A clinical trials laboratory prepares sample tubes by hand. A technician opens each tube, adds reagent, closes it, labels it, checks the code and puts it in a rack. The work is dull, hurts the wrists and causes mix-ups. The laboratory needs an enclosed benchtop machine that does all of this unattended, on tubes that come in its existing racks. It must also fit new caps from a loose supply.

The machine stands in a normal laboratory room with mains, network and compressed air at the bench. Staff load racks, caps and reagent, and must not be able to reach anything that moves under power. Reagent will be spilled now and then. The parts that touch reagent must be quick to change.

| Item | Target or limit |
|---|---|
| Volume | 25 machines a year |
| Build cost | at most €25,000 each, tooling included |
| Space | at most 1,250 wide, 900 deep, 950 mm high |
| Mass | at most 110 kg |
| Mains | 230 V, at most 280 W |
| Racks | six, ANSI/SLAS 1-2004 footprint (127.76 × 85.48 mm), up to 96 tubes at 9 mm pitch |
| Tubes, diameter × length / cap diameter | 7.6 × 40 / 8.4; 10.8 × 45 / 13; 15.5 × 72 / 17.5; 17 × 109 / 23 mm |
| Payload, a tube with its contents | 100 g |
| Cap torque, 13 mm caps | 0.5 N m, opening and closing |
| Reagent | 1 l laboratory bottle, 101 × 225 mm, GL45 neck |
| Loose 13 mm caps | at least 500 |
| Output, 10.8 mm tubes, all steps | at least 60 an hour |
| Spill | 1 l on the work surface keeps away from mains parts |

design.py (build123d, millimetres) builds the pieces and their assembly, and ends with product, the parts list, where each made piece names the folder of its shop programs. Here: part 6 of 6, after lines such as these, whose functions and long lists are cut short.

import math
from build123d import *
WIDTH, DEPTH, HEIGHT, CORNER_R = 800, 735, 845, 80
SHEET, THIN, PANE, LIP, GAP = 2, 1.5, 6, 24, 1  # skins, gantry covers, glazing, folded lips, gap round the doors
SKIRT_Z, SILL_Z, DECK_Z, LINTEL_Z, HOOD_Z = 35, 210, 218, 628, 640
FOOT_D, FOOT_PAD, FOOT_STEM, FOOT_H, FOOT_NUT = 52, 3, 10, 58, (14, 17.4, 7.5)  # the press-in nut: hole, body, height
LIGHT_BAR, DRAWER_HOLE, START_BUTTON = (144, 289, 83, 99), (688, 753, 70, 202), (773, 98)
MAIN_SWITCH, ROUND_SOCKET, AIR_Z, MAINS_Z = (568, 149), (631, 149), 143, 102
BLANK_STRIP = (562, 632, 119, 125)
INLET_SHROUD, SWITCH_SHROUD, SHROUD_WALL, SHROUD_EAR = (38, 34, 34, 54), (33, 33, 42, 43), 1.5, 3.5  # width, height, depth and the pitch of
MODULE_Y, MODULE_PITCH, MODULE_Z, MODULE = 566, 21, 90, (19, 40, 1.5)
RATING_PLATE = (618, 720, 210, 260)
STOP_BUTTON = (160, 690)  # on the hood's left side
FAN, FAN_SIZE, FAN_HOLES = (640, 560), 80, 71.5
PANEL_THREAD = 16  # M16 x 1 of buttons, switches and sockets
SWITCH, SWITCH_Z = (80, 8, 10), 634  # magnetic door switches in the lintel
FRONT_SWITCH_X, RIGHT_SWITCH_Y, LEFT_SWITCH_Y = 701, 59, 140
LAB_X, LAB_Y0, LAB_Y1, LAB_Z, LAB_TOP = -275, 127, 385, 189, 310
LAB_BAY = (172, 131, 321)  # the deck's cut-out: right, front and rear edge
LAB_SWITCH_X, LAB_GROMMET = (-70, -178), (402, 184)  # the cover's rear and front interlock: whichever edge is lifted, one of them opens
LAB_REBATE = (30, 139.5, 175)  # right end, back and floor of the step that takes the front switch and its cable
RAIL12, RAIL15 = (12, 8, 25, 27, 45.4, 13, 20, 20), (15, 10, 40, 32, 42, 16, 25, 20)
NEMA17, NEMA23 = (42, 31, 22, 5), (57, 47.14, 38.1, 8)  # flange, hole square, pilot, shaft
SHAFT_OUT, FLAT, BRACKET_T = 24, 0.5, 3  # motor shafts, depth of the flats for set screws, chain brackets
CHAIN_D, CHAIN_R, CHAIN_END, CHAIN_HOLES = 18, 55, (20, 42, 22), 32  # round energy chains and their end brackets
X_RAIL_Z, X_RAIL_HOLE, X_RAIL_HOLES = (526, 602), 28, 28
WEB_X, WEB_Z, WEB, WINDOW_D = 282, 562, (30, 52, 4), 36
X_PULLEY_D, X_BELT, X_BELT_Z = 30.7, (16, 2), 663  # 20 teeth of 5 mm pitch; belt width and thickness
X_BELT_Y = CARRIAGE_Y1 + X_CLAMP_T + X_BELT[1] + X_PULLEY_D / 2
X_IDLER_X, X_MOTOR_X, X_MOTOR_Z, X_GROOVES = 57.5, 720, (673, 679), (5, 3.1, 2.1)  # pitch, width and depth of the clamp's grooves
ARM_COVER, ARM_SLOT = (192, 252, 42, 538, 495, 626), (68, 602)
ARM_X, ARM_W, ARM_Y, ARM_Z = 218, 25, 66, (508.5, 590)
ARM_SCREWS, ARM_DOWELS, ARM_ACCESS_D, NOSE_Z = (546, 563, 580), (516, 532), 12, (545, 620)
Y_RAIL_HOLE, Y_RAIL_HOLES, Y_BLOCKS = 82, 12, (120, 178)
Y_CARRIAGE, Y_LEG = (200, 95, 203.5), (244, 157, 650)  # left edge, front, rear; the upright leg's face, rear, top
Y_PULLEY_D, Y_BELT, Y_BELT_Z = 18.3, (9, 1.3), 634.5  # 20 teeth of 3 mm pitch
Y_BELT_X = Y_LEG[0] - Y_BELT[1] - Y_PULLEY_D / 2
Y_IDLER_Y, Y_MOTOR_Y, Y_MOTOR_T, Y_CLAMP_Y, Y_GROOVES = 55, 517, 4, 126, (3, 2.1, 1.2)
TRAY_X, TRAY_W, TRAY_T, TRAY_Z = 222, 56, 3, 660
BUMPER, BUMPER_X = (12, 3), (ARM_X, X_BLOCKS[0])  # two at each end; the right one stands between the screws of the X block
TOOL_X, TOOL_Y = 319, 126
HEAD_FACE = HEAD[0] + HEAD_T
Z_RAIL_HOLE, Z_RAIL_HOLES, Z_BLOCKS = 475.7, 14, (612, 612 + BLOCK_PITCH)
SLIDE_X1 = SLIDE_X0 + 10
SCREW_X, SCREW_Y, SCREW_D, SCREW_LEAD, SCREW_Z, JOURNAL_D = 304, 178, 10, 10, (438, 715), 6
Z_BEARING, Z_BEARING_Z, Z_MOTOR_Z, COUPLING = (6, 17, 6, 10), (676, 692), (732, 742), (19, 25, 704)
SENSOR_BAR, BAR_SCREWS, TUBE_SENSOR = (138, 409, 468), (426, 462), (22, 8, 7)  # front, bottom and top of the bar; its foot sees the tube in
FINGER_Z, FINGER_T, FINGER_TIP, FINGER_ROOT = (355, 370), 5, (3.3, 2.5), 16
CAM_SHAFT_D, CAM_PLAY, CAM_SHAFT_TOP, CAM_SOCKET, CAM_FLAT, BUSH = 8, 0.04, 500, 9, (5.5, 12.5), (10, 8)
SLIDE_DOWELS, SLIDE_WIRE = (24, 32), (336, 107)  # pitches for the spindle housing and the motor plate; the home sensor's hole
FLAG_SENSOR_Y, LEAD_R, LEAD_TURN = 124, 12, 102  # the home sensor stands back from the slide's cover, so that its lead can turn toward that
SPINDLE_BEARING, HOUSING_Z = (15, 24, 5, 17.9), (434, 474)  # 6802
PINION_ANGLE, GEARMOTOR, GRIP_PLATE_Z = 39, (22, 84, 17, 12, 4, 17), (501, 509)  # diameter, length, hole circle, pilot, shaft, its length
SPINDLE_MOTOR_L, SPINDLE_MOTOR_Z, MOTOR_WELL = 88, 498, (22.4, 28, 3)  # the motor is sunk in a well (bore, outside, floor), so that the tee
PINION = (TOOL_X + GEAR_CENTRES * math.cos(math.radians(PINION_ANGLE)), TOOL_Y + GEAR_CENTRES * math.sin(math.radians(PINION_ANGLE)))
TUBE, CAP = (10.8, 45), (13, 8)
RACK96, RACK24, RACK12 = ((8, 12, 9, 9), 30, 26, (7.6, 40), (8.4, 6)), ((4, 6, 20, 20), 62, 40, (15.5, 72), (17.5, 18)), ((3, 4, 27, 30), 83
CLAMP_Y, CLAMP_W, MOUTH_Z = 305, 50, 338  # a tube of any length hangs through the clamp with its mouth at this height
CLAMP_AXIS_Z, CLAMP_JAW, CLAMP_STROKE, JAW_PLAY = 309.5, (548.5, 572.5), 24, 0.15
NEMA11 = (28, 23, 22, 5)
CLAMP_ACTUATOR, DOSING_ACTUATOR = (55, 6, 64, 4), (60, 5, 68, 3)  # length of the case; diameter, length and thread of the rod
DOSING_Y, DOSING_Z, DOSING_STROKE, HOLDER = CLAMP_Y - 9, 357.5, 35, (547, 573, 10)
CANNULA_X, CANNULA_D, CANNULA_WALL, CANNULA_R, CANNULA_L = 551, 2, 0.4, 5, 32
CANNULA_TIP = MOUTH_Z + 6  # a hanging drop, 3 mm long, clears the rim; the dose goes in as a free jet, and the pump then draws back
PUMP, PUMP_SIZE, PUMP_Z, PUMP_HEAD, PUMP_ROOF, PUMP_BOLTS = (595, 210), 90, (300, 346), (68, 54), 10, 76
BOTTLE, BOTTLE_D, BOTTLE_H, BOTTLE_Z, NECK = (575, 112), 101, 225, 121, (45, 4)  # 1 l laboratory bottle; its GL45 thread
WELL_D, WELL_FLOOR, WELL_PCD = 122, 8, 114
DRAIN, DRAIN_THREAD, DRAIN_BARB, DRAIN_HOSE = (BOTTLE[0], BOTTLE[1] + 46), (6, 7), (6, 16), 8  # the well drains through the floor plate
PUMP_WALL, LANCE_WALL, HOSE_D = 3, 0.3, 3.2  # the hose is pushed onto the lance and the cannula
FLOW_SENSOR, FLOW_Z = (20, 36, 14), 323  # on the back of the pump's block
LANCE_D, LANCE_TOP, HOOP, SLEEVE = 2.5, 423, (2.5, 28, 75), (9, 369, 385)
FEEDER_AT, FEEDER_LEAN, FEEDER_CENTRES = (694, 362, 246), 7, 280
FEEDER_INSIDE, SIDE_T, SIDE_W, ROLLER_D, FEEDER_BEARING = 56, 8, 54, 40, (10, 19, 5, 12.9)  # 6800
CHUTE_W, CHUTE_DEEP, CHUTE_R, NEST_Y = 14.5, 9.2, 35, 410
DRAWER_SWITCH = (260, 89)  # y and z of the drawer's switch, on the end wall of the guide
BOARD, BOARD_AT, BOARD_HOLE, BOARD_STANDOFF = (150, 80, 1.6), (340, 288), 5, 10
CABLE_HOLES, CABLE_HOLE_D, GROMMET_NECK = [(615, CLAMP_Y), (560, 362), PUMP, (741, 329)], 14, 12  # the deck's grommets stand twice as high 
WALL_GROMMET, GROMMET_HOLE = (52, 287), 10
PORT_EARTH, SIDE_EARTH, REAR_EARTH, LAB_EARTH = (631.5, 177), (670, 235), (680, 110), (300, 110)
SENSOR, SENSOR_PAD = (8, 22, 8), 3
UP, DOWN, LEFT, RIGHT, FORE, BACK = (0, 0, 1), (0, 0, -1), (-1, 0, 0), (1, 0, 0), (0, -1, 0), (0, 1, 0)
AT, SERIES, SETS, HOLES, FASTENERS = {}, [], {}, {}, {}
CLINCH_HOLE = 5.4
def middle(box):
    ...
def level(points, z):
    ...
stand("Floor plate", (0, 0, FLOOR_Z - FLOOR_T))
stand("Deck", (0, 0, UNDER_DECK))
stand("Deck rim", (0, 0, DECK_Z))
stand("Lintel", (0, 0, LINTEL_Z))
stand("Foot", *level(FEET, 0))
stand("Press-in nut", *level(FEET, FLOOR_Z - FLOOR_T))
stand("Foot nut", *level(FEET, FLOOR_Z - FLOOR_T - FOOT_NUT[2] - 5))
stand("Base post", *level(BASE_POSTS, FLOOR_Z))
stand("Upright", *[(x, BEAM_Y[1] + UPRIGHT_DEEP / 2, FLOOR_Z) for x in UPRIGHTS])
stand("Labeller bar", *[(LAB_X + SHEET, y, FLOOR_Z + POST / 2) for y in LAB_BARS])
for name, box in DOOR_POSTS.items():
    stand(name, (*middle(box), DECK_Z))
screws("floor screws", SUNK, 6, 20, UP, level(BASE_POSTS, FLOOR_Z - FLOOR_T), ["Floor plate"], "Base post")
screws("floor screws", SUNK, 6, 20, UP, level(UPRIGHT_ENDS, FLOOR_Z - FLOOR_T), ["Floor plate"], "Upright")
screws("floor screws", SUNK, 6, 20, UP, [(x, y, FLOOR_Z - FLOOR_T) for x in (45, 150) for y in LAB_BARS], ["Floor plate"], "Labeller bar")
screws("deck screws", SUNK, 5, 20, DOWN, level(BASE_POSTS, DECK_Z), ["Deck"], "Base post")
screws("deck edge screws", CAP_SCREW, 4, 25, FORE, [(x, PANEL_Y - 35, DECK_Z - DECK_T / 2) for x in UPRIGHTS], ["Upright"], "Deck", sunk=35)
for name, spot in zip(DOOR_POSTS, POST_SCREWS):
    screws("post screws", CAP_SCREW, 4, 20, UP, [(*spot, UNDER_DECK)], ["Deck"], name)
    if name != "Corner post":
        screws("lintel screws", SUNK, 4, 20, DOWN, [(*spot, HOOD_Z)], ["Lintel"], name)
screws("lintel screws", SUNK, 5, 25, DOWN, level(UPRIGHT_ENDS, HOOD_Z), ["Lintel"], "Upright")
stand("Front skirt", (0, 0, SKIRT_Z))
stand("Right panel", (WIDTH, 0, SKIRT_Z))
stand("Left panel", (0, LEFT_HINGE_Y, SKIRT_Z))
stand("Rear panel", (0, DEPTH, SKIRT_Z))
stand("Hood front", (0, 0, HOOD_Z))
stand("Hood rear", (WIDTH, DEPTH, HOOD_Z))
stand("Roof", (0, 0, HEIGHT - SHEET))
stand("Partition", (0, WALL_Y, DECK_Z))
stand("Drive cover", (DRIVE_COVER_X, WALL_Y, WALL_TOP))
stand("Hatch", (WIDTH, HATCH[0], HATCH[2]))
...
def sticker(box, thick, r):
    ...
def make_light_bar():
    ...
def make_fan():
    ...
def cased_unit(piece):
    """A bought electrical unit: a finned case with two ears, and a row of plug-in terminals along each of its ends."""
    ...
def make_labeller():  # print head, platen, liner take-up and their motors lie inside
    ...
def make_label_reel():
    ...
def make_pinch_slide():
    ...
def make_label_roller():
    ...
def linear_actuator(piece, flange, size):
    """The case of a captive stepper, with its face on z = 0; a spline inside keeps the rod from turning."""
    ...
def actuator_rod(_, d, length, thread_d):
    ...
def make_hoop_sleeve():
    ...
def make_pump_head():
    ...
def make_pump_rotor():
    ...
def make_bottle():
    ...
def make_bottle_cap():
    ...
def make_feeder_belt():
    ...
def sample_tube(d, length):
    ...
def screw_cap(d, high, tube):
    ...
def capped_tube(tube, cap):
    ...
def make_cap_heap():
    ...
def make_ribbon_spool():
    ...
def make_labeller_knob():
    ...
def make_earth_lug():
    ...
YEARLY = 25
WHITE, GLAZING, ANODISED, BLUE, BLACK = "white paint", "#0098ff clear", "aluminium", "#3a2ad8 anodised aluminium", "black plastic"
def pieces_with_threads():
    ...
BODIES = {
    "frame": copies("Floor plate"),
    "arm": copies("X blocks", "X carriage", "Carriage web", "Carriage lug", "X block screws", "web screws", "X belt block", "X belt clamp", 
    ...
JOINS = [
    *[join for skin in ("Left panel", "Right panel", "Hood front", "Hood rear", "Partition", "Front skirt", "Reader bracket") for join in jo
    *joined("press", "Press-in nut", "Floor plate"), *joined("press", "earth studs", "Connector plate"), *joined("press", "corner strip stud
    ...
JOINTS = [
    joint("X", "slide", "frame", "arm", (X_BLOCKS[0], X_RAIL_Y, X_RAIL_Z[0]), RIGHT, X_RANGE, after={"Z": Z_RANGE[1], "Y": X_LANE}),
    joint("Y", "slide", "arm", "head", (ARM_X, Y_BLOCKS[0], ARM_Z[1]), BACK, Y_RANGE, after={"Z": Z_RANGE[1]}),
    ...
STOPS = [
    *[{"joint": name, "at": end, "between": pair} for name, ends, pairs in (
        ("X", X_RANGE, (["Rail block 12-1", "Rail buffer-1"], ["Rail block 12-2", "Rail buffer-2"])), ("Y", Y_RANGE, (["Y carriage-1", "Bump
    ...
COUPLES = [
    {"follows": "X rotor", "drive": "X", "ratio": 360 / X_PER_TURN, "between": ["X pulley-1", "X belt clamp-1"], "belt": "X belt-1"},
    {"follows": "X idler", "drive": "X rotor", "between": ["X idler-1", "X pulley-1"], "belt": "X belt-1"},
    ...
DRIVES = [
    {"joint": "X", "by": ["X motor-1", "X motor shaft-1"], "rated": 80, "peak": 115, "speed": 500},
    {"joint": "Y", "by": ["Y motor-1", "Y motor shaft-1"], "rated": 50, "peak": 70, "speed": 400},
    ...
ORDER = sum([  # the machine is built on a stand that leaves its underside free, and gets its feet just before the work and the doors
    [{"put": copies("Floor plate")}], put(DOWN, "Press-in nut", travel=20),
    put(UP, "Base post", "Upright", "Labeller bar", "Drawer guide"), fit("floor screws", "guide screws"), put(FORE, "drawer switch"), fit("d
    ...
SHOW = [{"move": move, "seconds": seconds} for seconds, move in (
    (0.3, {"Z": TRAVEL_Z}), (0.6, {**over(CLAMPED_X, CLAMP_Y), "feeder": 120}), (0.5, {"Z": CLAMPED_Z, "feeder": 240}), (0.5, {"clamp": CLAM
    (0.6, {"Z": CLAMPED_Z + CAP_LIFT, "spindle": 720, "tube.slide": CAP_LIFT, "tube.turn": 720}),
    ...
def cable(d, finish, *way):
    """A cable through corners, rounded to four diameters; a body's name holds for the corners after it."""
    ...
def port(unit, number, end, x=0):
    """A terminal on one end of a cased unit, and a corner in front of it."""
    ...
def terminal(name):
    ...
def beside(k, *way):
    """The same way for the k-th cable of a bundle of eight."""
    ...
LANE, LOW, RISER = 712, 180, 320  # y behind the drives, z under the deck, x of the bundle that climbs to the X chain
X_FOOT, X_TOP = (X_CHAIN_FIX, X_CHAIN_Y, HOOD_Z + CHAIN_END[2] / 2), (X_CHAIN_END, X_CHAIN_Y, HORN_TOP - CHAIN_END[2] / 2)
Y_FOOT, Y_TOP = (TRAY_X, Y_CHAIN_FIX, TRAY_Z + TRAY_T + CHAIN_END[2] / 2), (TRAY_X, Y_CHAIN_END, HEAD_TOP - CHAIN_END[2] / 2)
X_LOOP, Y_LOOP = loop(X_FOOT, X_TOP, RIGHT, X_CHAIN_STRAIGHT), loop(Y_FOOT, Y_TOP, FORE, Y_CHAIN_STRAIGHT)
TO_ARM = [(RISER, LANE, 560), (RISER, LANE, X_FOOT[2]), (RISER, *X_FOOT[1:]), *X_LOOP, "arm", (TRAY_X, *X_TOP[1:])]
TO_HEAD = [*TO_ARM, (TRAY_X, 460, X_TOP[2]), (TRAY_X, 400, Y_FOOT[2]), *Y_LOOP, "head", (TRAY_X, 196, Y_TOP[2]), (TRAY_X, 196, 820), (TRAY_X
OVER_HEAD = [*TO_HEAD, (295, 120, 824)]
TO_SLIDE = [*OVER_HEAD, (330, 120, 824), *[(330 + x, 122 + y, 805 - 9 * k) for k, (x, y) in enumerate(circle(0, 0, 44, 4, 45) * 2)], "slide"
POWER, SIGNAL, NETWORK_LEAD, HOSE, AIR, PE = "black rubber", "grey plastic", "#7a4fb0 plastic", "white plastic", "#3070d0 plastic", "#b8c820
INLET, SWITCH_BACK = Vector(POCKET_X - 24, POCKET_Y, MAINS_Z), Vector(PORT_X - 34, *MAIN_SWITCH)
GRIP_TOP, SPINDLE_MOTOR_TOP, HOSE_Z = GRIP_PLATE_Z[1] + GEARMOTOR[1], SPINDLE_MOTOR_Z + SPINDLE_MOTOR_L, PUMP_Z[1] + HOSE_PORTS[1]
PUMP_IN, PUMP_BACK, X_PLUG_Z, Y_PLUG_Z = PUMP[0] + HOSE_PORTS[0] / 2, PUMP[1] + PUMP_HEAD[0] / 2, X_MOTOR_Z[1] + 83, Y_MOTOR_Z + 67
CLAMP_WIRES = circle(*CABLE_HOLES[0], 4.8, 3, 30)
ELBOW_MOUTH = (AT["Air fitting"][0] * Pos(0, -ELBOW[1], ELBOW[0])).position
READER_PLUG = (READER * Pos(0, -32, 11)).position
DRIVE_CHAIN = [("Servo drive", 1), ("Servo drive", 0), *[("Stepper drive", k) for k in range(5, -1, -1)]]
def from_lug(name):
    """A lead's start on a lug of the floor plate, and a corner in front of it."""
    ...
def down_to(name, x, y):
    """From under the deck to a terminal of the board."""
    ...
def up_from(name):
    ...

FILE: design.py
def motor_lead(unit, number):
    mouth, front = port(unit, number, -1)
    return [mouth, front + Vector(0, 0, 12)]


def under_deck(unit, number, hole):
    mouth, front = motor_lead(unit, number)
    return [mouth, front, (front.X, LANE + 12, front.Z), (front.X, LANE + 12, LOW - 10), (hole[0], LANE - 30, LOW - 10), (*hole, LOW - 10)]


def to_relay(x, lane):
    mouth, front = port("Safety relay", 0, -1, x)
    return [(lane, 690, 650), (lane, 690, 506), (lane, LANE + 10, 490), (lane, LANE + 10, front.Z), front, mouth]


def flag_lead(*way):
    """The lead of the spindle's home sensor, which leaves it in an arc."""
    tail = [SLIDE_X1 + SENSOR_PAD + SENSOR[2] / 2, FLAG_SENSOR_Y - SENSOR[1] / 2, FLAG_Z]
    lead = cable(4, SIGNAL, "slide", Vector(tail) + (Vector(RIGHT) + Vector(LEFT).rotate(Axis.Z, LEAD_TURN)) * LEAD_R, *way)
    return {**lead, "through": [["slide", tail, list(FORE)], *lead["through"]]}


CABLES = [
    # Mains and earth
    cable(6, POWER, INLET + (0, 4, 0), (715, POCKET_Y + 4, MAINS_Z), (700, 680, 153), (700, MAIN_SWITCH[0], 153), SWITCH_BACK + (0, 0, 4)),
    cable(6, POWER, SWITCH_BACK + (0, 0, -4), (725, MAIN_SWITCH[0], 145), (725, 590, 96), *port("Power supply", 0, 1, 85)[::-1]),
    cable(6, POWER, *port("Power supply", 0, 1, 65), *port("Contactor", 2, -1, 10)[::-1]),
    cable(6, POWER, *port("Contactor", 2, -1, -10), (600, 580, 140), (450, 560, 140), (450, 280, 140), (LAB_BAY[0] - 3, 280, 140)),
    cable(3, PE, *from_lug("inlet"), (728, 690, 80), (728, POCKET_Y - 4, MAINS_Z), INLET + (0, -4, 0)),
    cable(3, PE, *from_lug("plate"), (760, 718, 60), (760, 718, PORT_EARTH[1]), (PORT_X - 6, 675, PORT_EARTH[1]), (PORT_X - 6, PORT_EARTH[0] + 14, PORT_EARTH[1])),
    cable(3, PE, *from_lug("supply"), (685, 600, 96), *port("Power supply", 0, 1, 95)[::-1]),
    cable(3, PE, *from_lug("labeller"), (LAB_BAY[0], LAB_EARTH[0], 70), (LAB_BAY[0], LAB_EARTH[0], LAB_EARTH[1] - 14)),
    cable(3, PE, *from_lug("side"), (755, 640, 80), (755, 640, SIDE_EARTH[1]), (PORT_X - 3, 635, SIDE_EARTH[1]), (PORT_X - 3, SIDE_EARTH[0] - 14, SIDE_EARTH[1])),
    cable(3, PE, *from_lug("rear"), (REAR_EARTH[0], DEPTH - 5, 70), (REAR_EARTH[0], DEPTH - 5, REAR_EARTH[1] - 14)),
    # 24 V, contactors and data
    cable(7, POWER, *port("Power supply", 0, 1, -20), *port("Circuit breaker", 0, -1, 20)[::-1]),
    cable(4, POWER, *port("Circuit breaker", 0, -1, -22), (470, 572, 96), *port("Computer", 0, 1, 55)[::-1]),
    cable(4, POWER, *port("Circuit breaker", 0, -1, -10), (470, 555, 96), (470, 400, 96), (330, 385, 71), *port("Network switch", 0, 1, 30)[::-1]),
    cable(5, POWER, *port("Circuit breaker", 0, 1, -10), (590, 726, 150), *port("Safety relay", 0, 1)[::-1]),
    cable(7, POWER, *port("Circuit breaker", 0, 1, 20), (630, 722, 150), *port("Contactor", 0, 1, -10)[::-1]),
    cable(7, POWER, *port("Contactor", 0, -1, 10), *port("Contactor", 1, -1, -10)[::-1]),
    cable(6, POWER, *port("Contactor", 1, -1, 10), (712, 710, 360), (712, 700, 472), *port("Servo drive", 1, -1, 22)[::-1]),
    cable(4, SIGNAL, *port("Safety relay", 0, 1, 14), *port("Contactor", 0, 1, 2)[::-1]),
    cable(4, SIGNAL, *port("Contactor", 0, 1, 12), *port("Contactor", 1, 1)[::-1]),
    cable(4, SIGNAL, *port("Safety relay", 0, 1, 7), (600, 726, 150), *port("Contactor", 2, 1)[::-1]),
    cable(4, SIGNAL, *port("Safety relay", 0, 1, -7), (583, 727, 160), (335, 640, 160), (335, 590, 91), *port("Computer", 0, 1, 35)[::-1]),
    cable(5, POWER, *port("Safety relay", 0, 1, -14), (576, 727, 205), (*tuple(terminal("supply")[1])[:2], 205), *terminal("supply")[::-1]),
    *[cable(d, finish, *port(*a, 1, -x), *port(*b, 1, x)[::-1]) for a, b in zip(DRIVE_CHAIN, DRIVE_CHAIN[1:]) for d, finish, x in ((5, POWER, 20), (4, SIGNAL, 8))],
    cable(4, SIGNAL, *port("Computer", 0, 1, -50), (250, 600, 91), (112, 697, 91), *port("Stepper drive", 0, 1, -8)[::-1]),
    cable(4, SIGNAL, *port("Computer", 0, 1, -20), *down_to("bus", 280, 600)),
    cable(5, NETWORK_LEAD, *port("Computer", 0, -1), *port("Network switch", 0, 1)[::-1]),
    cable(5, NETWORK_LEAD, *port("Network switch", 0, -1, -25), (230, 270, 90), (LAB_BAY[0] - 3, 270, 90)),
    cable(5, NETWORK_LEAD, *port("Network switch", 0, -1, 25), (470, 275, 71), (470, 410, 71), (735, 410, 71), (735, MODULE_Y, MODULE_Z), (PORT_X - 22, MODULE_Y, MODULE_Z)),
    # Motors
    cable(6, POWER, *motor_lead("Stepper drive", 4), (436, 690, X_PLUG_Z), (X_MOTOR_X, 690, X_PLUG_Z), (X_MOTOR_X, X_BELT_Y + NEMA23[0] / 2, X_PLUG_Z)),
    cable(4.5, POWER, *motor_lead("Stepper drive", 1), *beside(0, *TO_ARM), (Y_BELT_X, 580, Y_PLUG_Z), (Y_BELT_X, Y_MOTOR_Y + NEMA17[0] / 2, Y_PLUG_Z)),
    cable(4.5, POWER, *motor_lead("Stepper drive", 2), *beside(1, *OVER_HEAD), (SCREW_X, 135, 824), (SCREW_X, SCREW_Y - 18.5, 824)),
    cable(4, SIGNAL, *up_from("brake"), *beside(2, *OVER_HEAD), (SCREW_X, 138, 812), (SCREW_X, SCREW_Y - 18.5, 812)),
    cable(4, POWER, *motor_lead("Servo drive", 0), (520, 700, 505), *beside(3, *TO_SLIDE), (*PINION, SPINDLE_MOTOR_TOP + 25), (*PINION, SPINDLE_MOTOR_TOP)),
    cable(4, POWER, *motor_lead("Servo drive", 1), (520, 706, 512), *beside(5, *TO_SLIDE), (TOOL_X, TOOL_Y, GRIP_TOP + 25), (TOOL_X, TOOL_Y, GRIP_TOP)),
    cable(4, POWER, *under_deck("Stepper drive", 0, CLAMP_WIRES[0]), (*CLAMP_WIRES[0], CLAMP_AXIS_Z - NEMA17[0] / 2)),
    cable(4, POWER, *under_deck("Stepper drive", 5, CLAMP_WIRES[1]), (*CLAMP_WIRES[1], 255), (632, 335, 280), (632, 335, DOSING_Z), (632, DOSING_Y + NEMA11[0] / 2, DOSING_Z)),
    cable(5, POWER, *under_deck("Stepper drive", 3, PUMP), (*PUMP, PUMP_FACE - 76)),
    cable(4, POWER, (FEEDER_AT[0] - OUTSIDE - 70, *FEEDER_AT[1:]), (CABLE_HOLES[1][0], CABLE_HOLES[1][1] - 2, FEEDER_AT[2]), *down_to("feeder", CABLE_HOLES[1][0], CABLE_HOLES[1][1] - 2)),
    # Sensors, buttons and lamps
    cable(4, SIGNAL, *up_from("X home")[:3], (12, LANE, WEB_Z), (12, 559, WEB_Z), (33, 559, WEB_Z)),
    cable(4, SIGNAL, *up_from("Y home"), *beside(4, *TO_ARM), (184, 560, 700), (184, Y_HOME, 690), (184, Y_HOME, TRAY_Z - 4), (Y_LEG[0] - 14, Y_HOME, TRAY_Z - 4)),
    cable(4, SIGNAL, *up_from("Z home"), *beside(6, *TO_HEAD), (HEAD_FACE + 7, Z_HOME[0], 824), (HEAD_FACE + 7, Z_HOME[0], Z_HOME[1] + SENSOR[1] / 2)),
    flag_lead((*SLIDE_WIRE, FLAG_Z), (*SLIDE_WIRE, SPINDLE_MOTOR_TOP + 32), (PINION[0] - 5, PINION[1] - 3, SPINDLE_MOTOR_TOP + 32), (PINION[0] - 5, PINION[1] - 3, SPINDLE_MOTOR_TOP)),
    cable(4, SIGNAL, *port("Servo drive", 1, -1, -18), (520, 712, 519), *beside(7, *TO_HEAD), (HEAD_FACE + 6, 135, 824), (HEAD_FACE + 6, 150, 790), (HEAD_FACE + 6, 150, SENSOR_BAR[1] + 25),
          (HEAD_FACE + 2, 160, SENSOR_BAR[1] - 3), (BAR_FOOT[0] + 5, BAR_FOOT[1] + 2.8, SENSOR_BAR[1] - 3)),
    cable(4, SIGNAL, READER_PLUG, (WALL_GROMMET[0], READER_PLUG.Y, WALL_GROMMET[1]), (WALL_GROMMET[0], 632, WALL_GROMMET[1]),
          (WALL_GROMMET[0], 632, 150), (WALL_GROMMET[0], 580, 120), (310, 580, 91), *port("Computer", 0, 1, 10)[::-1]),
    cable(4, SIGNAL, (FLOW_HOSE[0] + 8, FLOW_HOSE[1], FLOW_Z - FLOW_SENSOR[1] / 2), (FLOW_HOSE[0] + 8, FLOW_HOSE[1], 280), (*CLAMP_WIRES[2], 255), *down_to("flow", *CLAMP_WIRES[2])),
    cable(4, SIGNAL, (NEST_X, NEST_Y - 18, NEST_Z - 14), (CABLE_HOLES[1][0], CABLE_HOLES[1][1] + 2, NEST_Z - 14), *down_to("nest", CABLE_HOLES[1][0], CABLE_HOLES[1][1] + 2)),
    cable(4, SIGNAL, (START_BUTTON[0], 26, START_BUTTON[1]), (START_BUTTON[0], 40, START_BUTTON[1]), (760, 50, START_BUTTON[1]), (760, 280, START_BUTTON[1]), *down_to("start", 700, 310)),
    cable(4, SIGNAL, (PORT_X - 20, *ROUND_SOCKET), (750, *ROUND_SOCKET), *down_to("socket", 740, 575)),
    cable(4, SIGNAL, (middle(LIGHT_BAR)[0], 14, middle(LIGHT_BAR)[1]), (middle(LIGHT_BAR)[0], 60, middle(LIGHT_BAR)[1]), *down_to("light", 230, 100)),
    cable(4, SIGNAL, *port("Air valve", 0, 1, -12), *down_to("valve", 628, 420)),
    cable(4, SIGNAL, *up_from("fan"), (560, 720, FAN[1]), (FAN[0] - FAN_SIZE / 2, 720, FAN[1])),
    cable(4, SIGNAL, (FRONT_SWITCH_X, SWITCH_IN, SWITCH_Z), (FRONT_SWITCH_X, 46, SWITCH_Z), (FRONT_SWITCH_X, 46, 656), (788, 46, 656), (788, 680, 656), *to_relay(14, 770)),
    cable(4, SIGNAL, (WIDTH - SWITCH_IN, RIGHT_SWITCH_Y, SWITCH_Z), (756, RIGHT_SWITCH_Y, SWITCH_Z), (756, RIGHT_SWITCH_Y, 656), (782, 90, 652), (782, 680, 652), *to_relay(8, 762)),
    cable(4, SIGNAL, (SWITCH_IN, LEFT_SWITCH_Y, SWITCH_Z), (38, LEFT_SWITCH_Y, SWITCH_Z), (38, LEFT_SWITCH_Y, 652), (10, 170, 652), (10, 690, 652), *to_relay(-4, 548)),
    cable(4, SIGNAL, (22, STOP_BUTTON[0] + 7, STOP_BUTTON[1]), (22, 200, STOP_BUTTON[1]), (7, 230, 657), (7, 696, 657), *to_relay(2, 554)),
    cable(4, SIGNAL, (LAB_SWITCH_X[0] + SWITCH[0] / 2, LAB_Y1 + 4, COVER_SWITCH_Z), (-16, *LAB_GROMMET), (45, *LAB_GROMMET), (45, LANE + 10, LAB_GROMMET[1]), (542, LANE + 10, LAB_GROMMET[1]), *to_relay(-8, 542)[3:]),
    cable(4, SIGNAL, *level([(LAB_SWITCH_X[1] + SWITCH[0] / 2, LAB_REBATE[1] - 4), (12, LAB_REBATE[1] - 4), (32, 115), (195, 115), (195, LANE + 5), (536, LANE + 5)], COVER_SWITCH_Z), *to_relay(-16, 536)[3:]),
    cable(4, SIGNAL, (DRAWER_X - SWITCH[0] / 2, 256, DRAWER_SWITCH[1]), (655, 256, DRAWER_SWITCH[1]), (655, 256, LOW), (530, 256, LOW), (530, LANE + 5, LOW), *to_relay(-12, 530)[3:]),
    # Air to the feeder's jet; liquid from the bottle through pump and flow sensor to the cannula
    cable(6, AIR, (POCKET_X - 18, POCKET_Y, AIR_Z), (690, POCKET_Y, AIR_Z), (680, 600, 125), (690, 350, 110), (690, 350, 75), (665, 350, 75)),
    cable(4, HOSE, (640, 330, 75), (640, 300, 75), (*CABLE_HOLES[3], 150), (*CABLE_HOLES[3], FEEDER_AT[2]), ELBOW_MOUTH + Plane(FEEDER).z_dir * -40, ELBOW_MOUTH),
    cable(HOSE_D, HOSE, (*BOTTLE, LANCE_TOP), (*BOTTLE, 465), (588, 128, 490), (604, 175, 470), (PUMP_IN, 235, 420), (PUMP_IN, 272, 395), (PUMP_IN, 272, HOSE_Z), (PUMP_IN, PUMP_BACK, HOSE_Z)),
    cable(HOSE_D, HOSE, (FLOW_HOSE[0], PUMP_BACK, HOSE_Z), (*FLOW_HOSE, HOSE_Z), (*FLOW_HOSE, 270), (534, 260, 270), (534, 260, 315),
          "dosing slide", (CANNULA_X, 260, DOSING_Z), (CANNULA_X, CLAMP_Y - CANNULA_L, DOSING_Z)),
    cable(DRAIN_HOSE, HOSE, (*DRAIN, BOTTLE_Z - WELL_FLOOR - DRAIN_BARB[1]), (*DRAIN, SKIRT_Z - 5)),  # the bottle well's drain
    cable(CHAIN_D, BLACK, X_FOOT, *X_LOOP, "arm", X_TOP), cable(CHAIN_D, BLACK, "arm", Y_FOOT, *Y_LOOP, "head", Y_TOP),
]
FLOWS = [
    {"of": "air", "bar": 2, "in": list(ELBOW_MOUTH + Plane(FEEDER).z_dir * 2), "out": [FEEDER_AT[0] + INSIDE + 1, *lean(*JET_MOUTH[1:])], "bore": 1.2},
    {"of": "water", "bar": 0.5, "in": [CANNULA_X, CLAMP_Y - CANNULA_L + 1, DOSING_Z], "out": [CANNULA_X, CLAMP_Y, CANNULA_TIP + 1], "bore": 1},
]


def placed(piece, shape):
    return [place * shape for place in AT[piece]]


if __name__ == "__main__":
    assembly = Compound(children=[
        AT["Floor plate"][0] * make_floor_plate(),  # Floor plate-1
        AT["Deck"][0] * make_deck(),  # Deck-1
        AT["Deck rim"][0] * make_deck_rim(),  # Deck rim-1
        AT["Lintel"][0] * make_lintel(),  # Lintel-1
        *placed("Foot", make_foot()),  # Foot
        *placed("Press-in nut", make_press_in_nut()),  # Press-in nut
        *placed("Foot nut", nut(FOOT_STEM, 16, 5)),  # Foot nut
        *placed("Base post", make_base_post()),  # Base post
        *placed("Upright", make_upright()),  # Upright
        *placed("Labeller bar", make_labeller_bar()),  # Labeller bar
        AT["Hinge post"][0] * make_hinge_post(),  # Hinge post-1
        AT["Catch post"][0] * make_catch_post(),  # Catch post-1
        AT["Right post"][0] * make_right_post(),  # Right post-1
        AT["Left post"][0] * make_left_post(),  # Left post-1
        AT["Corner post"][0] * make_corner_post(),  # Corner post-1
        AT["Front skirt"][0] * make_front_skirt(),  # Front skirt-1
        AT["Right panel"][0] * make_right_panel(),  # Right panel-1
        AT["Left panel"][0] * make_left_panel(),  # Left panel-1
        AT["Rear panel"][0] * make_rear_panel(),  # Rear panel-1
        AT["Hood front"][0] * make_hood_front(),  # Hood front-1
        AT["Hood rear"][0] * make_hood_rear(),  # Hood rear-1
        AT["Roof"][0] * make_roof(),  # Roof-1
        AT["Partition"][0] * make_partition(),  # Partition-1
        AT["Drive cover"][0] * make_drive_cover(),  # Drive cover-1
        AT["Hatch"][0] * make_hatch(),  # Hatch-1
        AT["Hatch knob"][0] * revolved((0, -12), (2.5, -12), (2.5, 0), (6, 0), (6, 6), (8, 7), (8, 13, 1), (0, 13)),  # Hatch knob-1
        AT["Rating plate"][0] * sticker(RATING_PLATE, 0.5, 3),  # Rating plate-1
        *placed("Clinch nut M4", revolved((2, -0.9), (CLINCH_HOLE / 2, -0.9), (CLINCH_HOLE / 2, 0), (3.95, 0), (3.95, 2), (2, 2))),  # Clinch nut M4
        AT["Light bar"][0] * make_light_bar(),  # Light bar-1
        *placed("Nut M4", nut(4, 7, 3.2)),  # Nut M4
        AT["Start button"][0] * round_unit(26, (10, 0), (10, 1), (8.5, 2), (7, 2), (7, 1.5), (0, 1.5)),  # Start button-1
        *placed("Panel nut", nut(PANEL_THREAD, 24, 8)),  # Panel nut
        AT["Stop button"][0] * round_unit(30, (11, 0), (11, 5), (7, 5), (7, 10), (15, 12), (15, 19, 3), (0, 21)),  # Stop button-1
        AT["Fan"][0] * make_fan(),  # Fan-1
        AT["Connector plate"][0] * make_connector_plate(),  # Connector plate-1
        AT["Inlet pocket"][0] * make_inlet_pocket(),  # Inlet pocket-1
        *placed("Earth lug", make_earth_lug()),  # Earth lug
        AT["Main switch"][0] * make_main_switch(),  # Main switch-1
        AT["Round socket"][0] * make_round_socket(),  # Round socket-1
        AT["Inlet shroud"][0] * shroud("Inlet shroud", *INLET_SHROUD),  # Inlet shroud-1
        AT["Switch shroud"][0] * shroud("Switch shroud", *SWITCH_SHROUD),  # Switch shroud-1
        AT["Blanking strip"][0] * sticker(BLANK_STRIP, 1, 0.5),  # Blanking strip-1
        AT["Air inlet"][0] * make_air_inlet(),  # Air inlet-1
        AT["Mains inlet"][0] * make_mains_inlet(),  # Mains inlet-1
        AT["Network socket"][0] * port_module("Network socket"),  # Network socket-1
        *placed("Blank module", port_module("Blank module")),  # Blank module
        AT["Front door"][0] * make_front_door(),  # Front door-1
        AT["Right door"][0] * make_right_door(),  # Right door-1
        AT["Left door"][0] * make_left_door(),  # Left door-1
        AT["Corner pane"][0] * make_corner_pane(),  # Corner pane-1
        AT["Right handle"][0] * make_right_handle(),  # Right handle-1
        AT["Left handle"][0] * make_left_handle(),  # Left handle-1
        AT["Corner strip"][0] * make_corner_strip(),  # Corner strip-1
        *placed("Hinge fixed leaf", hinge_leaf(-1)),  # Hinge fixed leaf
        *placed("Hinge moving leaf", hinge_leaf(1)),  # Hinge moving leaf
        *placed("Hinge backing plate", make_hinge_backing_plate()),  # Hinge backing plate
        *placed("Door switch", make_door_switch()),  # Door switch
        *placed("Door magnet", revolved((0, 0), (3, 0), (3, 3), (0, 3))),  # Door magnet
        AT["Door catch"][0] * make_door_catch(),  # Door catch-1
        AT["Labeller"][0] * make_labeller(),  # Labeller-1
        AT["Label reel"][0] * make_label_reel(),  # Label reel-1
        *placed("Label roller", make_label_roller()),  # Label roller
        AT["Pinch slide"][0] * make_pinch_slide(),  # Pinch slide-1
        *placed("Ribbon spool", make_ribbon_spool()),  # Ribbon spool
        *placed("Labeller knob", make_labeller_knob()),  # Labeller knob
        AT["Labeller housing"][0] * make_labeller_housing(),  # Labeller housing-1
        AT["Labeller rear wall"][0] * make_labeller_rear_wall(),  # Labeller rear wall-1
        AT["Labeller cover"][0] * make_labeller_cover(),  # Labeller cover-1
        AT["Labeller cover end"][0] * make_labeller_cover_end(),  # Labeller cover end-1
        AT["Grip cup"][0] * make_grip_cup(),  # Grip cup-1
        AT["Cover key"][0] * make_cover_key(),  # Cover key-1
        *placed("Grommet", grommet(GROMMET_HOLE, SHEET)),  # Grommet
        AT["X beam"][0] * make_x_beam(),  # X beam-1
        *placed("X rail", rail(RAIL12, X_RAIL_HOLES)),  # X rail
        *placed("Rail block 12", rail_block("Rail block 12", RAIL12)),  # Rail block 12
        *placed("Rail stop", make_rail_stop()),  # Rail stop
        *placed("Rail buffer", make_rail_buffer()),  # Rail buffer
        AT["X carriage"][0] * make_x_carriage(),  # X carriage-1
        AT["Carriage web"][0] * make_carriage_web(),  # Carriage web-1
        *placed("Carriage lug", make_carriage_lug()),  # Carriage lug
        AT["X motor post"][0] * make_x_motor_post(),  # X motor post-1
        AT["X motor plate"][0] * make_x_motor_plate(),  # X motor plate-1
        AT["X motor"][0] * stepper("X motor", NEMA23, 76, 20),  # X motor-1
        AT["X motor shaft"][0] * motor_shaft(NEMA23[3], SHAFT_OUT, 70),  # X motor shaft-1
        AT["X pulley"][0] * pulley("X pulley", X_PULLEY_D, X_BELT, NEMA23[3]),  # X pulley-1
        AT["X belt"][0] * belt_loop(X_PULLEY_D, X_BELT, X_MOTOR_X - X_IDLER_X),  # X belt-1
        AT["X belt block"][0] * make_x_belt_block(),  # X belt block-1
        AT["X belt clamp"][0] * make_x_belt_clamp(),  # X belt clamp-1
        AT["Tensioner"][0] * make_tensioner(),  # Tensioner-1
        AT["Tension lug"][0] * make_tension_lug(),  # Tension lug-1
        AT["X idler stud"][0] * idler_stud(X_BELT, 6, X_BELT_Z - TENSIONER_TOP, 11),  # X idler stud-1
        AT["X idler"][0] * pulley("X idler", X_PULLEY_D, X_BELT, 6.1),  # X idler-1
        AT["X chain bracket"][0] * make_x_chain_bracket(),  # X chain bracket-1
        *placed("Chain end", make_chain_end()),  # Chain end
        AT["Arm beam"][0] * make_arm_beam(),  # Arm beam-1
        AT["Arm nose"][0] * make_arm_nose(),  # Arm nose-1
        AT["Arm left cover"][0] * make_arm_left_cover(),  # Arm left cover-1
        AT["Arm right cover"][0] * make_arm_right_cover(),  # Arm right cover-1
        AT["Y rail"][0] * rail(RAIL15, Y_RAIL_HOLES, 12),  # Y rail-1
        *placed("Rail block 15", rail_block("Rail block 15", RAIL15)),  # Rail block 15
        AT["Y carriage"][0] * make_y_carriage(),  # Y carriage-1
        *placed("Bumper", revolved((0, -BUMPER[1]), (BUMPER[0] / 2 - 1, -BUMPER[1]), (BUMPER[0] / 2, 0), (0, 0))),  # Bumper
        *placed("Cover standoff", standoff(ARM_Z[0] - ARM_COVER[4] - THIN)),  # Cover standoff
        AT["Y motor plate"][0] * make_y_motor_plate(),  # Y motor plate-1
        AT["Y motor"][0] * stepper("Y motor", NEMA17, 60, 18),  # Y motor-1
        AT["Y motor shaft"][0] * motor_shaft(NEMA17[3], SHAFT_OUT, 54),  # Y motor shaft-1
        AT["Y pulley"][0] * pulley("Y pulley", Y_PULLEY_D, Y_BELT, NEMA17[3], (15, 15)),  # Y pulley-1
        AT["Y idler stud"][0] * idler_stud(Y_BELT, 5, Y_BELT_Z - NOSE_Z[1], 10),  # Y idler stud-1
        AT["Y idler"][0] * pulley("Y idler", Y_PULLEY_D, Y_BELT, 5.1),  # Y idler-1
        AT["Y belt"][0] * belt_loop(Y_PULLEY_D, Y_BELT, Y_MOTOR_Y - Y_IDLER_Y),  # Y belt-1
        AT["Y belt clamp"][0] * make_y_belt_clamp(),  # Y belt clamp-1
        AT["Chain tray"][0] * make_chain_tray(),  # Chain tray-1
        AT["Tray standoff"][0] * standoff(TRAY_Z - NOSE_Z[1]),  # Tray standoff-1
        AT["Y chain bracket"][0] * make_y_chain_bracket(),  # Y chain bracket-1
        AT["Head plate"][0] * make_head_plate(),  # Head plate-1
        AT["Head cover"][0] * make_head_cover(),  # Head cover-1
        AT["Sensor bar"][0] * make_sensor_bar(),  # Sensor bar-1
        AT["Tube sensor"][0] * make_tube_sensor(),  # Tube sensor-1
        AT["Z rail"][0] * rail(RAIL12, Z_RAIL_HOLES),  # Z rail-1
        AT["Z slide"][0] * make_z_slide(),  # Z slide-1
        AT["Slide cover"][0] * make_slide_cover(),  # Slide cover-1
        AT["Nut block"][0] * make_nut_block(),  # Nut block-1
        AT["Ball nut"][0] * make_ball_nut(),  # Ball nut-1
        AT["Ball screw"][0] * make_ball_screw(),  # Ball screw-1
        AT["Screw bearing block"][0] * make_screw_bearing_block(),  # Screw bearing block-1
        AT["Bearing retainer"][0] * make_bearing_retainer(),  # Bearing retainer-1
        AT["Screw nut, thread lock"][0] * nut(JOURNAL_D, 10, 3),  # Screw nut, thread lock-1
        AT["Coupling"][0] * make_coupling(),  # Coupling-1
        AT["Z motor plate"][0] * make_z_motor_plate(),  # Z motor plate-1
        AT["Z motor"][0] * stepper("Z motor", NEMA17, 48, 47),  # Z motor-1
        AT["Z motor shaft"][0] * motor_shaft(NEMA17[3], SHAFT_OUT, 42),  # Z motor shaft-1
        *placed("Screw bearing outer", outer_ring(*Z_BEARING)),  # Screw bearing outer
        *placed("Screw bearing inner", inner_ring(*Z_BEARING)),  # Screw bearing inner
        AT["Spindle housing"][0] * make_spindle_housing(),  # Spindle housing-1
        AT["Spindle"][0] * make_spindle(),  # Spindle-1
        AT["Bearing spacer"][0] * make_bearing_spacer(),  # Bearing spacer-1
        AT["Inner spacer"][0] * make_inner_spacer(),  # Inner spacer-1
        AT["Spindle retainer"][0] * make_spindle_retainer(),  # Spindle retainer-1
        AT["Collar"][0] * make_collar(),  # Collar-1
        AT["Jaw guide"][0] * make_jaw_guide(),  # Jaw guide-1
        AT["Jaw cover"][0] * make_jaw_cover(),  # Jaw cover-1
        AT["Cam disc"][0] * make_cam_disc(),  # Cam disc-1
        AT["Cam shaft"][0] * make_cam_shaft(),  # Cam shaft-1
        AT["Cam collar"][0] * make_cam_collar(),  # Cam collar-1
        AT["Spindle gear"][0] * make_spindle_gear(),  # Spindle gear-1
        AT["Gripper motor plate"][0] * make_gripper_motor_plate(),  # Gripper motor plate-1
        AT["Grip motor"][0] * gearmotor("Grip motor", *GEARMOTOR[:2], *GEARMOTOR[3:5]),  # Grip motor-1
        AT["Grip motor shaft"][0] * motor_shaft(*GEARMOTOR[4:], 24),  # Grip motor shaft-1
        *placed("Spindle bearing outer", outer_ring(*SPINDLE_BEARING)),  # Spindle bearing outer
        *placed("Spindle bearing inner", inner_ring(*SPINDLE_BEARING)),  # Spindle bearing inner
        *placed("Cam bush", ring(CAM_SHAFT_D + 0.02, BUSH[0] + 0.03, BUSH[1])),  # Cam bush
        *placed("Finger", make_finger()),  # Finger
        AT["Spindle pinion"][0] * make_spindle_pinion(),  # Spindle pinion-1

        AT["Spindle motor"][0] * gearmotor("Spindle motor", GEARMOTOR[0], SPINDLE_MOTOR_L, *GEARMOTOR[3:5]),  # Spindle motor-1
        AT["Spindle motor shaft"][0] * motor_shaft(*GEARMOTOR[4:], 24),  # Spindle motor shaft-1
        AT["Cannula holder"][0] * make_cannula_holder(),  # Cannula holder-1
        AT["Cannula"][0] * make_cannula(),  # Cannula-1
        AT["Held cap"][0] * screw_cap(*CAP, TUBE[0]),  # Held cap-1
        AT["Held tube"][0] * sample_tube(*TUBE),  # Held tube-1
        *placed("Sensor pad", make_sensor_pad()),  # Sensor pad
        *placed("Sensor", sensor("Sensor", SENSOR[2])),  # Sensor
        AT["Flow sensor"][0] * make_flow_sensor(),  # Flow sensor-1
        AT["Reader bracket"][0] * make_reader_bracket(),  # Reader bracket-1
        AT["Code reader"][0] * make_code_reader(),  # Code reader-1
        *placed("Deck grommet", make_deck_grommet()),  # Deck grommet
        AT["Slide grommet"][0] * grommet(GROMMET_HOLE, GRIP_PLATE_Z[1] - GRIP_PLATE_Z[0]),  # Slide grommet-1
        AT["Rack store"][0] * make_rack_store(),  # Rack store-1
        AT["Rack base"][0] * make_rack_base(),  # Rack base-1
        *placed("Rack top", make_rack_top()),  # Rack top
        AT["Black rack base"][0] * make_rack_base(),  # Black rack base-1
        AT["Black rack top"][0] * make_rack_top(),  # Black rack top-1
        AT["Rack pedestal"][0] * make_rack_pedestal(),  # Rack pedestal-1
        *placed("Blue cap tube", capped_tube(TUBE, CAP)),  # Blue cap tube
        *placed("Violet cap tube", capped_tube(TUBE, CAP)),  # Violet cap tube
        AT["Rack 96"][0] * make_rack_96(),  # Rack 96-1
        *placed("Tube for rack 96", capped_tube(*RACK96[3:])),  # Tube for rack 96
        AT["Rack 24"][0] * make_rack_24(),  # Rack 24-1
        *placed("Tube for rack 24", sample_tube(*RACK24[3])),  # Tube for rack 24
        *placed("Cap for rack 24", screw_cap(*RACK24[4], RACK24[3][0])),  # Cap for rack 24
        AT["Rack 12"][0] * make_rack_12(),  # Rack 12-1
        *placed("Tube for rack 12", sample_tube(*RACK12[3])),  # Tube for rack 12
        *placed("Cap for rack 12", screw_cap(*RACK12[4], RACK12[3][0])),  # Cap for rack 12
        AT["Clamp body"][0] * make_clamp_body(),  # Clamp body-1
        AT["Clamp lid"][0] * make_clamp_lid(),  # Clamp lid-1
        AT["Clamp jaw"][0] * make_clamp_jaw(),  # Clamp jaw-1
        *placed("Clamp pad", make_clamp_pad()),  # Clamp pad
        AT["Clamp post"][0] * make_clamp_post(),  # Clamp post-1
        AT["Clamp actuator"][0] * linear_actuator("Clamp actuator", NEMA17, CLAMP_ACTUATOR),  # Clamp actuator-1
        AT["Clamp rod"][0] * actuator_rod(*CLAMP_ACTUATOR),  # Clamp rod-1
        AT["Dosing actuator"][0] * linear_actuator("Dosing actuator", NEMA11, DOSING_ACTUATOR),  # Dosing actuator-1
        AT["Dosing rod"][0] * actuator_rod(*DOSING_ACTUATOR),  # Dosing rod-1
        AT["Rod nut, thread lock"][0] * nut(DOSING_ACTUATOR[3], 5.5, 2.4),  # Rod nut, thread lock-1
        AT["Drip tray"][0] * make_drip_tray(),  # Drip tray-1
        AT["Pump stand"][0] * make_pump_stand(),  # Pump stand-1
        AT["Pump riser"][0] * make_pump_riser(),  # Pump riser-1
        AT["Pump block"][0] * make_pump_block(),  # Pump block-1
        AT["Pump head"][0] * make_pump_head(),  # Pump head-1
        AT["Pump rotor"][0] * make_pump_rotor(),  # Pump rotor-1
        AT["Pump motor"][0] * stepper("Pump motor", NEMA23, 56, 20),  # Pump motor-1
        AT["Pump motor shaft"][0] * motor_shaft(NEMA23[3], SHAFT_OUT, 50),  # Pump motor shaft-1
        AT["Bottle well"][0] * make_bottle_well(),  # Bottle well-1
        AT["Drain nipple"][0] * make_drain_nipple(),  # Drain nipple-1
        AT["Bottle"][0] * make_bottle(),  # Bottle-1
        AT["Bottle cap"][0] * make_bottle_cap(),  # Bottle cap-1
        AT["Suction lance"][0] * make_suction_lance(),  # Suction lance-1
        AT["Hose hoop"][0] * make_hose_hoop(),  # Hose hoop-1
        AT["Hoop sleeve"][0] * make_hoop_sleeve(),  # Hoop sleeve-1
        AT["Cap funnel"][0] * make_cap_funnel(),  # Cap funnel-1
        AT["Drawer guide"][0] * make_drawer_guide(),  # Drawer guide-1
        AT["Drawer"][0] * make_drawer(),  # Drawer-1
        AT["Drawer front"][0] * make_drawer_front(),  # Drawer front-1
        AT["Feeder left side"][0] * make_feeder_left_side(),  # Feeder left side-1
        AT["Feeder right side"][0] * make_feeder_right_side(),  # Feeder right side-1
        AT["Feeder bed"][0] * make_feeder_bed(),  # Feeder bed-1
        AT["Feeder belt"][0] * make_feeder_belt(),  # Feeder belt-1
        AT["Cap stripper"][0] * make_cap_stripper(),  # Cap stripper-1
        AT["Air nozzle"][0] * make_air_nozzle(),  # Air nozzle-1
        AT["Cap guide"][0] * make_cap_guide(),  # Cap guide-1
        AT["Lane cover"][0] * make_lane_cover(),  # Lane cover-1
        AT["Cap chute"][0] * make_cap_chute(),  # Cap chute-1
        *placed("Feeder roller", make_feeder_roller()),  # Feeder roller
        *placed("Feeder bearing outer", outer_ring(*FEEDER_BEARING)),  # Feeder bearing outer
        *placed("Feeder bearing inner", inner_ring(*FEEDER_BEARING)),  # Feeder bearing inner
        AT["Feeder motor"][0] * gearmotor("Feeder motor", 37, 70, 12, 6),  # Feeder motor-1
        AT["Feeder motor shaft"][0] * motor_shaft(6, 21, 24),  # Feeder motor shaft-1
        *placed("Hopper cheek", make_hopper_cheek()),  # Hopper cheek
        AT["Hopper scoop"][0] * make_hopper_scoop(),  # Hopper scoop-1
        AT["Cap bin"][0] * make_cap_bin(),  # Cap bin-1
        *placed("Loose cap", screw_cap(*CAP, TUBE[0])),  # Loose cap
        AT["Cap heap"][0] * make_cap_heap(),  # Cap heap-1
        AT["Air fitting"][0] * make_air_fitting(),  # Air fitting-1
        AT["Cap sensor"][0] * sensor("Cap sensor", 0),  # Cap sensor-1
        AT["Threaded insert"][0] * revolved((1.5, -5), (2, -5), (2, 0), (1.5, 0)),  # Threaded insert-1
        AT["Electrical plate"][0] * make_electrical_plate(),  # Electrical plate-1
        AT["Power supply"][0] * cased_unit("Power supply"),  # Power supply-1
        AT["Computer"][0] * cased_unit("Computer"),  # Computer-1
        AT["Network switch"][0] * cased_unit("Network switch"),  # Network switch-1
        AT["Air valve"][0] * cased_unit("Air valve"),  # Air valve-1
        *placed("Stepper drive", cased_unit("Stepper drive")),  # Stepper drive
        *placed("Servo drive", cased_unit("Servo drive")),  # Servo drive
        AT["Safety relay"][0] * cased_unit("Safety relay"),  # Safety relay-1
        *placed("Contactor", cased_unit("Contactor")),  # Contactor
        AT["Circuit breaker"][0] * cased_unit("Circuit breaker"),  # Circuit breaker-1
        AT["Control board"][0] * make_control_board(),  # Control board-1
        *placed("Board standoff", ring(3, 4.2, BOARD_STANDOFF)),  # Board standoff
        *placed("Button screw M3x10, thread lock", fastener("Button screw M3x10, thread lock")),  # Button screw M3x10, thread lock
        *placed("Button screw M3x12", fastener("Button screw M3x12")),  # Button screw M3x12
        *placed("Button screw M3x16", fastener("Button screw M3x16")),  # Button screw M3x16
        *placed("Button screw M3x20, thread lock", fastener("Button screw M3x20, thread lock")),  # Button screw M3x20, thread lock
        *placed("Button screw M3x6", fastener("Button screw M3x6")),  # Button screw M3x6
        *placed("Button screw M3x6, thread lock", fastener("Button screw M3x6, thread lock")),  # Button screw M3x6, thread lock
        *placed("Button screw M3x8, thread lock", fastener("Button screw M3x8, thread lock")),  # Button screw M3x8, thread lock
        *placed("Button screw M4x10", fastener("Button screw M4x10")),  # Button screw M4x10
        *placed("Button screw M4x6", fastener("Button screw M4x6")),  # Button screw M4x6
        *placed("Button screw M4x8", fastener("Button screw M4x8")),  # Button screw M4x8
        *placed("Button screw M4x8, thread lock", fastener("Button screw M4x8, thread lock")),  # Button screw M4x8, thread lock
        *placed("Button screw M5x12", fastener("Button screw M5x12")),  # Button screw M5x12
        *placed("Cap screw M2.5x12, thread lock", fastener("Cap screw M2.5x12, thread lock")),  # Cap screw M2.5x12, thread lock
        *placed("Cap screw M2x12, thread lock", fastener("Cap screw M2x12, thread lock")),  # Cap screw M2x12, thread lock
        *placed("Cap screw M2x6, thread lock", fastener("Cap screw M2x6, thread lock")),  # Cap screw M2x6, thread lock
        *placed("Cap screw M3x10, thread lock", fastener("Cap screw M3x10, thread lock")),  # Cap screw M3x10, thread lock
        *placed("Cap screw M3x12, thread lock", fastener("Cap screw M3x12, thread lock")),  # Cap screw M3x12, thread lock
        *placed("Cap screw M3x16, thread lock", fastener("Cap screw M3x16, thread lock")),  # Cap screw M3x16, thread lock
        *placed("Cap screw M3x6, thread lock", fastener("Cap screw M3x6, thread lock")),  # Cap screw M3x6, thread lock
        *placed("Cap screw M3x8, thread lock", fastener("Cap screw M3x8, thread lock")),  # Cap screw M3x8, thread lock
        *placed("Cap screw M4x12, thread lock", fastener("Cap screw M4x12, thread lock")),  # Cap screw M4x12, thread lock
        *placed("Cap screw M4x16, thread lock", fastener("Cap screw M4x16, thread lock")),  # Cap screw M4x16, thread lock
        *placed("Cap screw M4x20, thread lock", fastener("Cap screw M4x20, thread lock")),  # Cap screw M4x20, thread lock
        *placed("Cap screw M4x25, thread lock", fastener("Cap screw M4x25, thread lock")),  # Cap screw M4x25, thread lock
        *placed("Cap screw M4x30, thread lock", fastener("Cap screw M4x30, thread lock")),  # Cap screw M4x30, thread lock
        *placed("Cap screw M4x40, thread lock", fastener("Cap screw M4x40, thread lock")),  # Cap screw M4x40, thread lock
        *placed("Cap screw M4x50, thread lock", fastener("Cap screw M4x50, thread lock")),  # Cap screw M4x50, thread lock
        *placed("Cap screw M4x8, thread lock", fastener("Cap screw M4x8, thread lock")),  # Cap screw M4x8, thread lock
        *placed("Cap screw M5x100, thread lock", fastener("Cap screw M5x100, thread lock")),  # Cap screw M5x100, thread lock
        *placed("Cap screw M5x12, thread lock", fastener("Cap screw M5x12, thread lock")),  # Cap screw M5x12, thread lock
        *placed("Cap screw M5x16, thread lock", fastener("Cap screw M5x16, thread lock")),  # Cap screw M5x16, thread lock
        *placed("Cap screw M5x20, thread lock", fastener("Cap screw M5x20, thread lock")),  # Cap screw M5x20, thread lock
        *placed("Cap screw M5x25, thread lock", fastener("Cap screw M5x25, thread lock")),  # Cap screw M5x25, thread lock
        *placed("Cap screw M6x20, thread lock", fastener("Cap screw M6x20, thread lock")),  # Cap screw M6x20, thread lock
        *placed("Cap screw M6x30, thread lock", fastener("Cap screw M6x30, thread lock")),  # Cap screw M6x30, thread lock
        *placed("Cap screw M6x35, thread lock", fastener("Cap screw M6x35, thread lock")),  # Cap screw M6x35, thread lock
        *placed("Cap screw M6x60, thread lock", fastener("Cap screw M6x60, thread lock")),  # Cap screw M6x60, thread lock
        *placed("Countersunk screw M3x10, thread lock", fastener("Countersunk screw M3x10, thread lock")),  # Countersunk screw M3x10, thread lock
        *placed("Countersunk screw M3x12, thread lock", fastener("Countersunk screw M3x12, thread lock")),  # Countersunk screw M3x12, thread lock
        *placed("Countersunk screw M3x20", fastener("Countersunk screw M3x20")),  # Countersunk screw M3x20
        *placed("Countersunk screw M3x8, thread lock", fastener("Countersunk screw M3x8, thread lock")),  # Countersunk screw M3x8, thread lock
        *placed("Countersunk screw M4x12", fastener("Countersunk screw M4x12")),  # Countersunk screw M4x12
        *placed("Countersunk screw M4x12, thread lock", fastener("Countersunk screw M4x12, thread lock")),  # Countersunk screw M4x12, thread lock
        *placed("Countersunk screw M4x16", fastener("Countersunk screw M4x16")),  # Countersunk screw M4x16
        *placed("Countersunk screw M4x20", fastener("Countersunk screw M4x20")),  # Countersunk screw M4x20
        *placed("Countersunk screw M5x20", fastener("Countersunk screw M5x20")),  # Countersunk screw M5x20
        *placed("Countersunk screw M5x25", fastener("Countersunk screw M5x25")),  # Countersunk screw M5x25
        *placed("Countersunk screw M6x20", fastener("Countersunk screw M6x20")),  # Countersunk screw M6x20
        *placed("Dowel 3x10", fastener("Dowel 3x10")),  # Dowel 3x10
        *placed("Dowel 3x12", fastener("Dowel 3x12")),  # Dowel 3x12
        *placed("Dowel 4x12", fastener("Dowel 4x12")),  # Dowel 4x12
        *placed("Dowel 4x16", fastener("Dowel 4x16")),  # Dowel 4x16
        AT["Dowel 6x60"][0] * fastener("Dowel 6x60"),  # Dowel 6x60-1
        AT["Set screw M3x3, thread lock"][0] * fastener("Set screw M3x3, thread lock"),  # Set screw M3x3, thread lock-1
        *placed("Set screw M3x4, thread lock", fastener("Set screw M3x4, thread lock")),  # Set screw M3x4, thread lock
        AT["Set screw M3x5, thread lock"][0] * fastener("Set screw M3x5, thread lock"),  # Set screw M3x5, thread lock-1
        *placed("Set screw M3x6, thread lock", fastener("Set screw M3x6, thread lock")),  # Set screw M3x6, thread lock
        AT["Set screw M4x12, thread lock"][0] * fastener("Set screw M4x12, thread lock"),  # Set screw M4x12, thread lock-1
        AT["Set screw M4x8, thread lock"][0] * fastener("Set screw M4x8, thread lock"),  # Set screw M4x8, thread lock-1
        *placed("Stud M4x10", fastener("Stud M4x10")),  # Stud M4x10
        *placed("Stud M4x12", fastener("Stud M4x12")),  # Stud M4x12
        *placed("Stud M4x30", fastener("Stud M4x30")),  # Stud M4x30
        *placed("Stud M4x35", fastener("Stud M4x35")),  # Stud M4x35
    ])
    product = {
        "name": "Benchtop sample tube processor",
        "yearly": YEARLY,
        "pieces": pieces_with_threads(),
        "bodies": BODIES,
        "joins": JOINS,
        "joints": JOINTS,
        "stops": STOPS,
        "couples": COUPLES,
        "drives": DRIVES,
        "tools": [{"on": "Jaw guide-1", "at": [TOOL_X, TOOL_Y, FINGER_Z[0]], "payload_kg": 0.1}],
        "tolerances": {"together": [["Collar", "Jaw guide"], ["Clamp post", "Clamp body"], ["Clamp post", "Deck"]]},
        "cables": CABLES,
        "order": ORDER,
        "show": SHOW,
        "spec": {"grams": 85000, "size": [WIDTH - LAB_X, None, HEIGHT], "volts": 230, "watts": 280, "flows": FLOWS},
    }
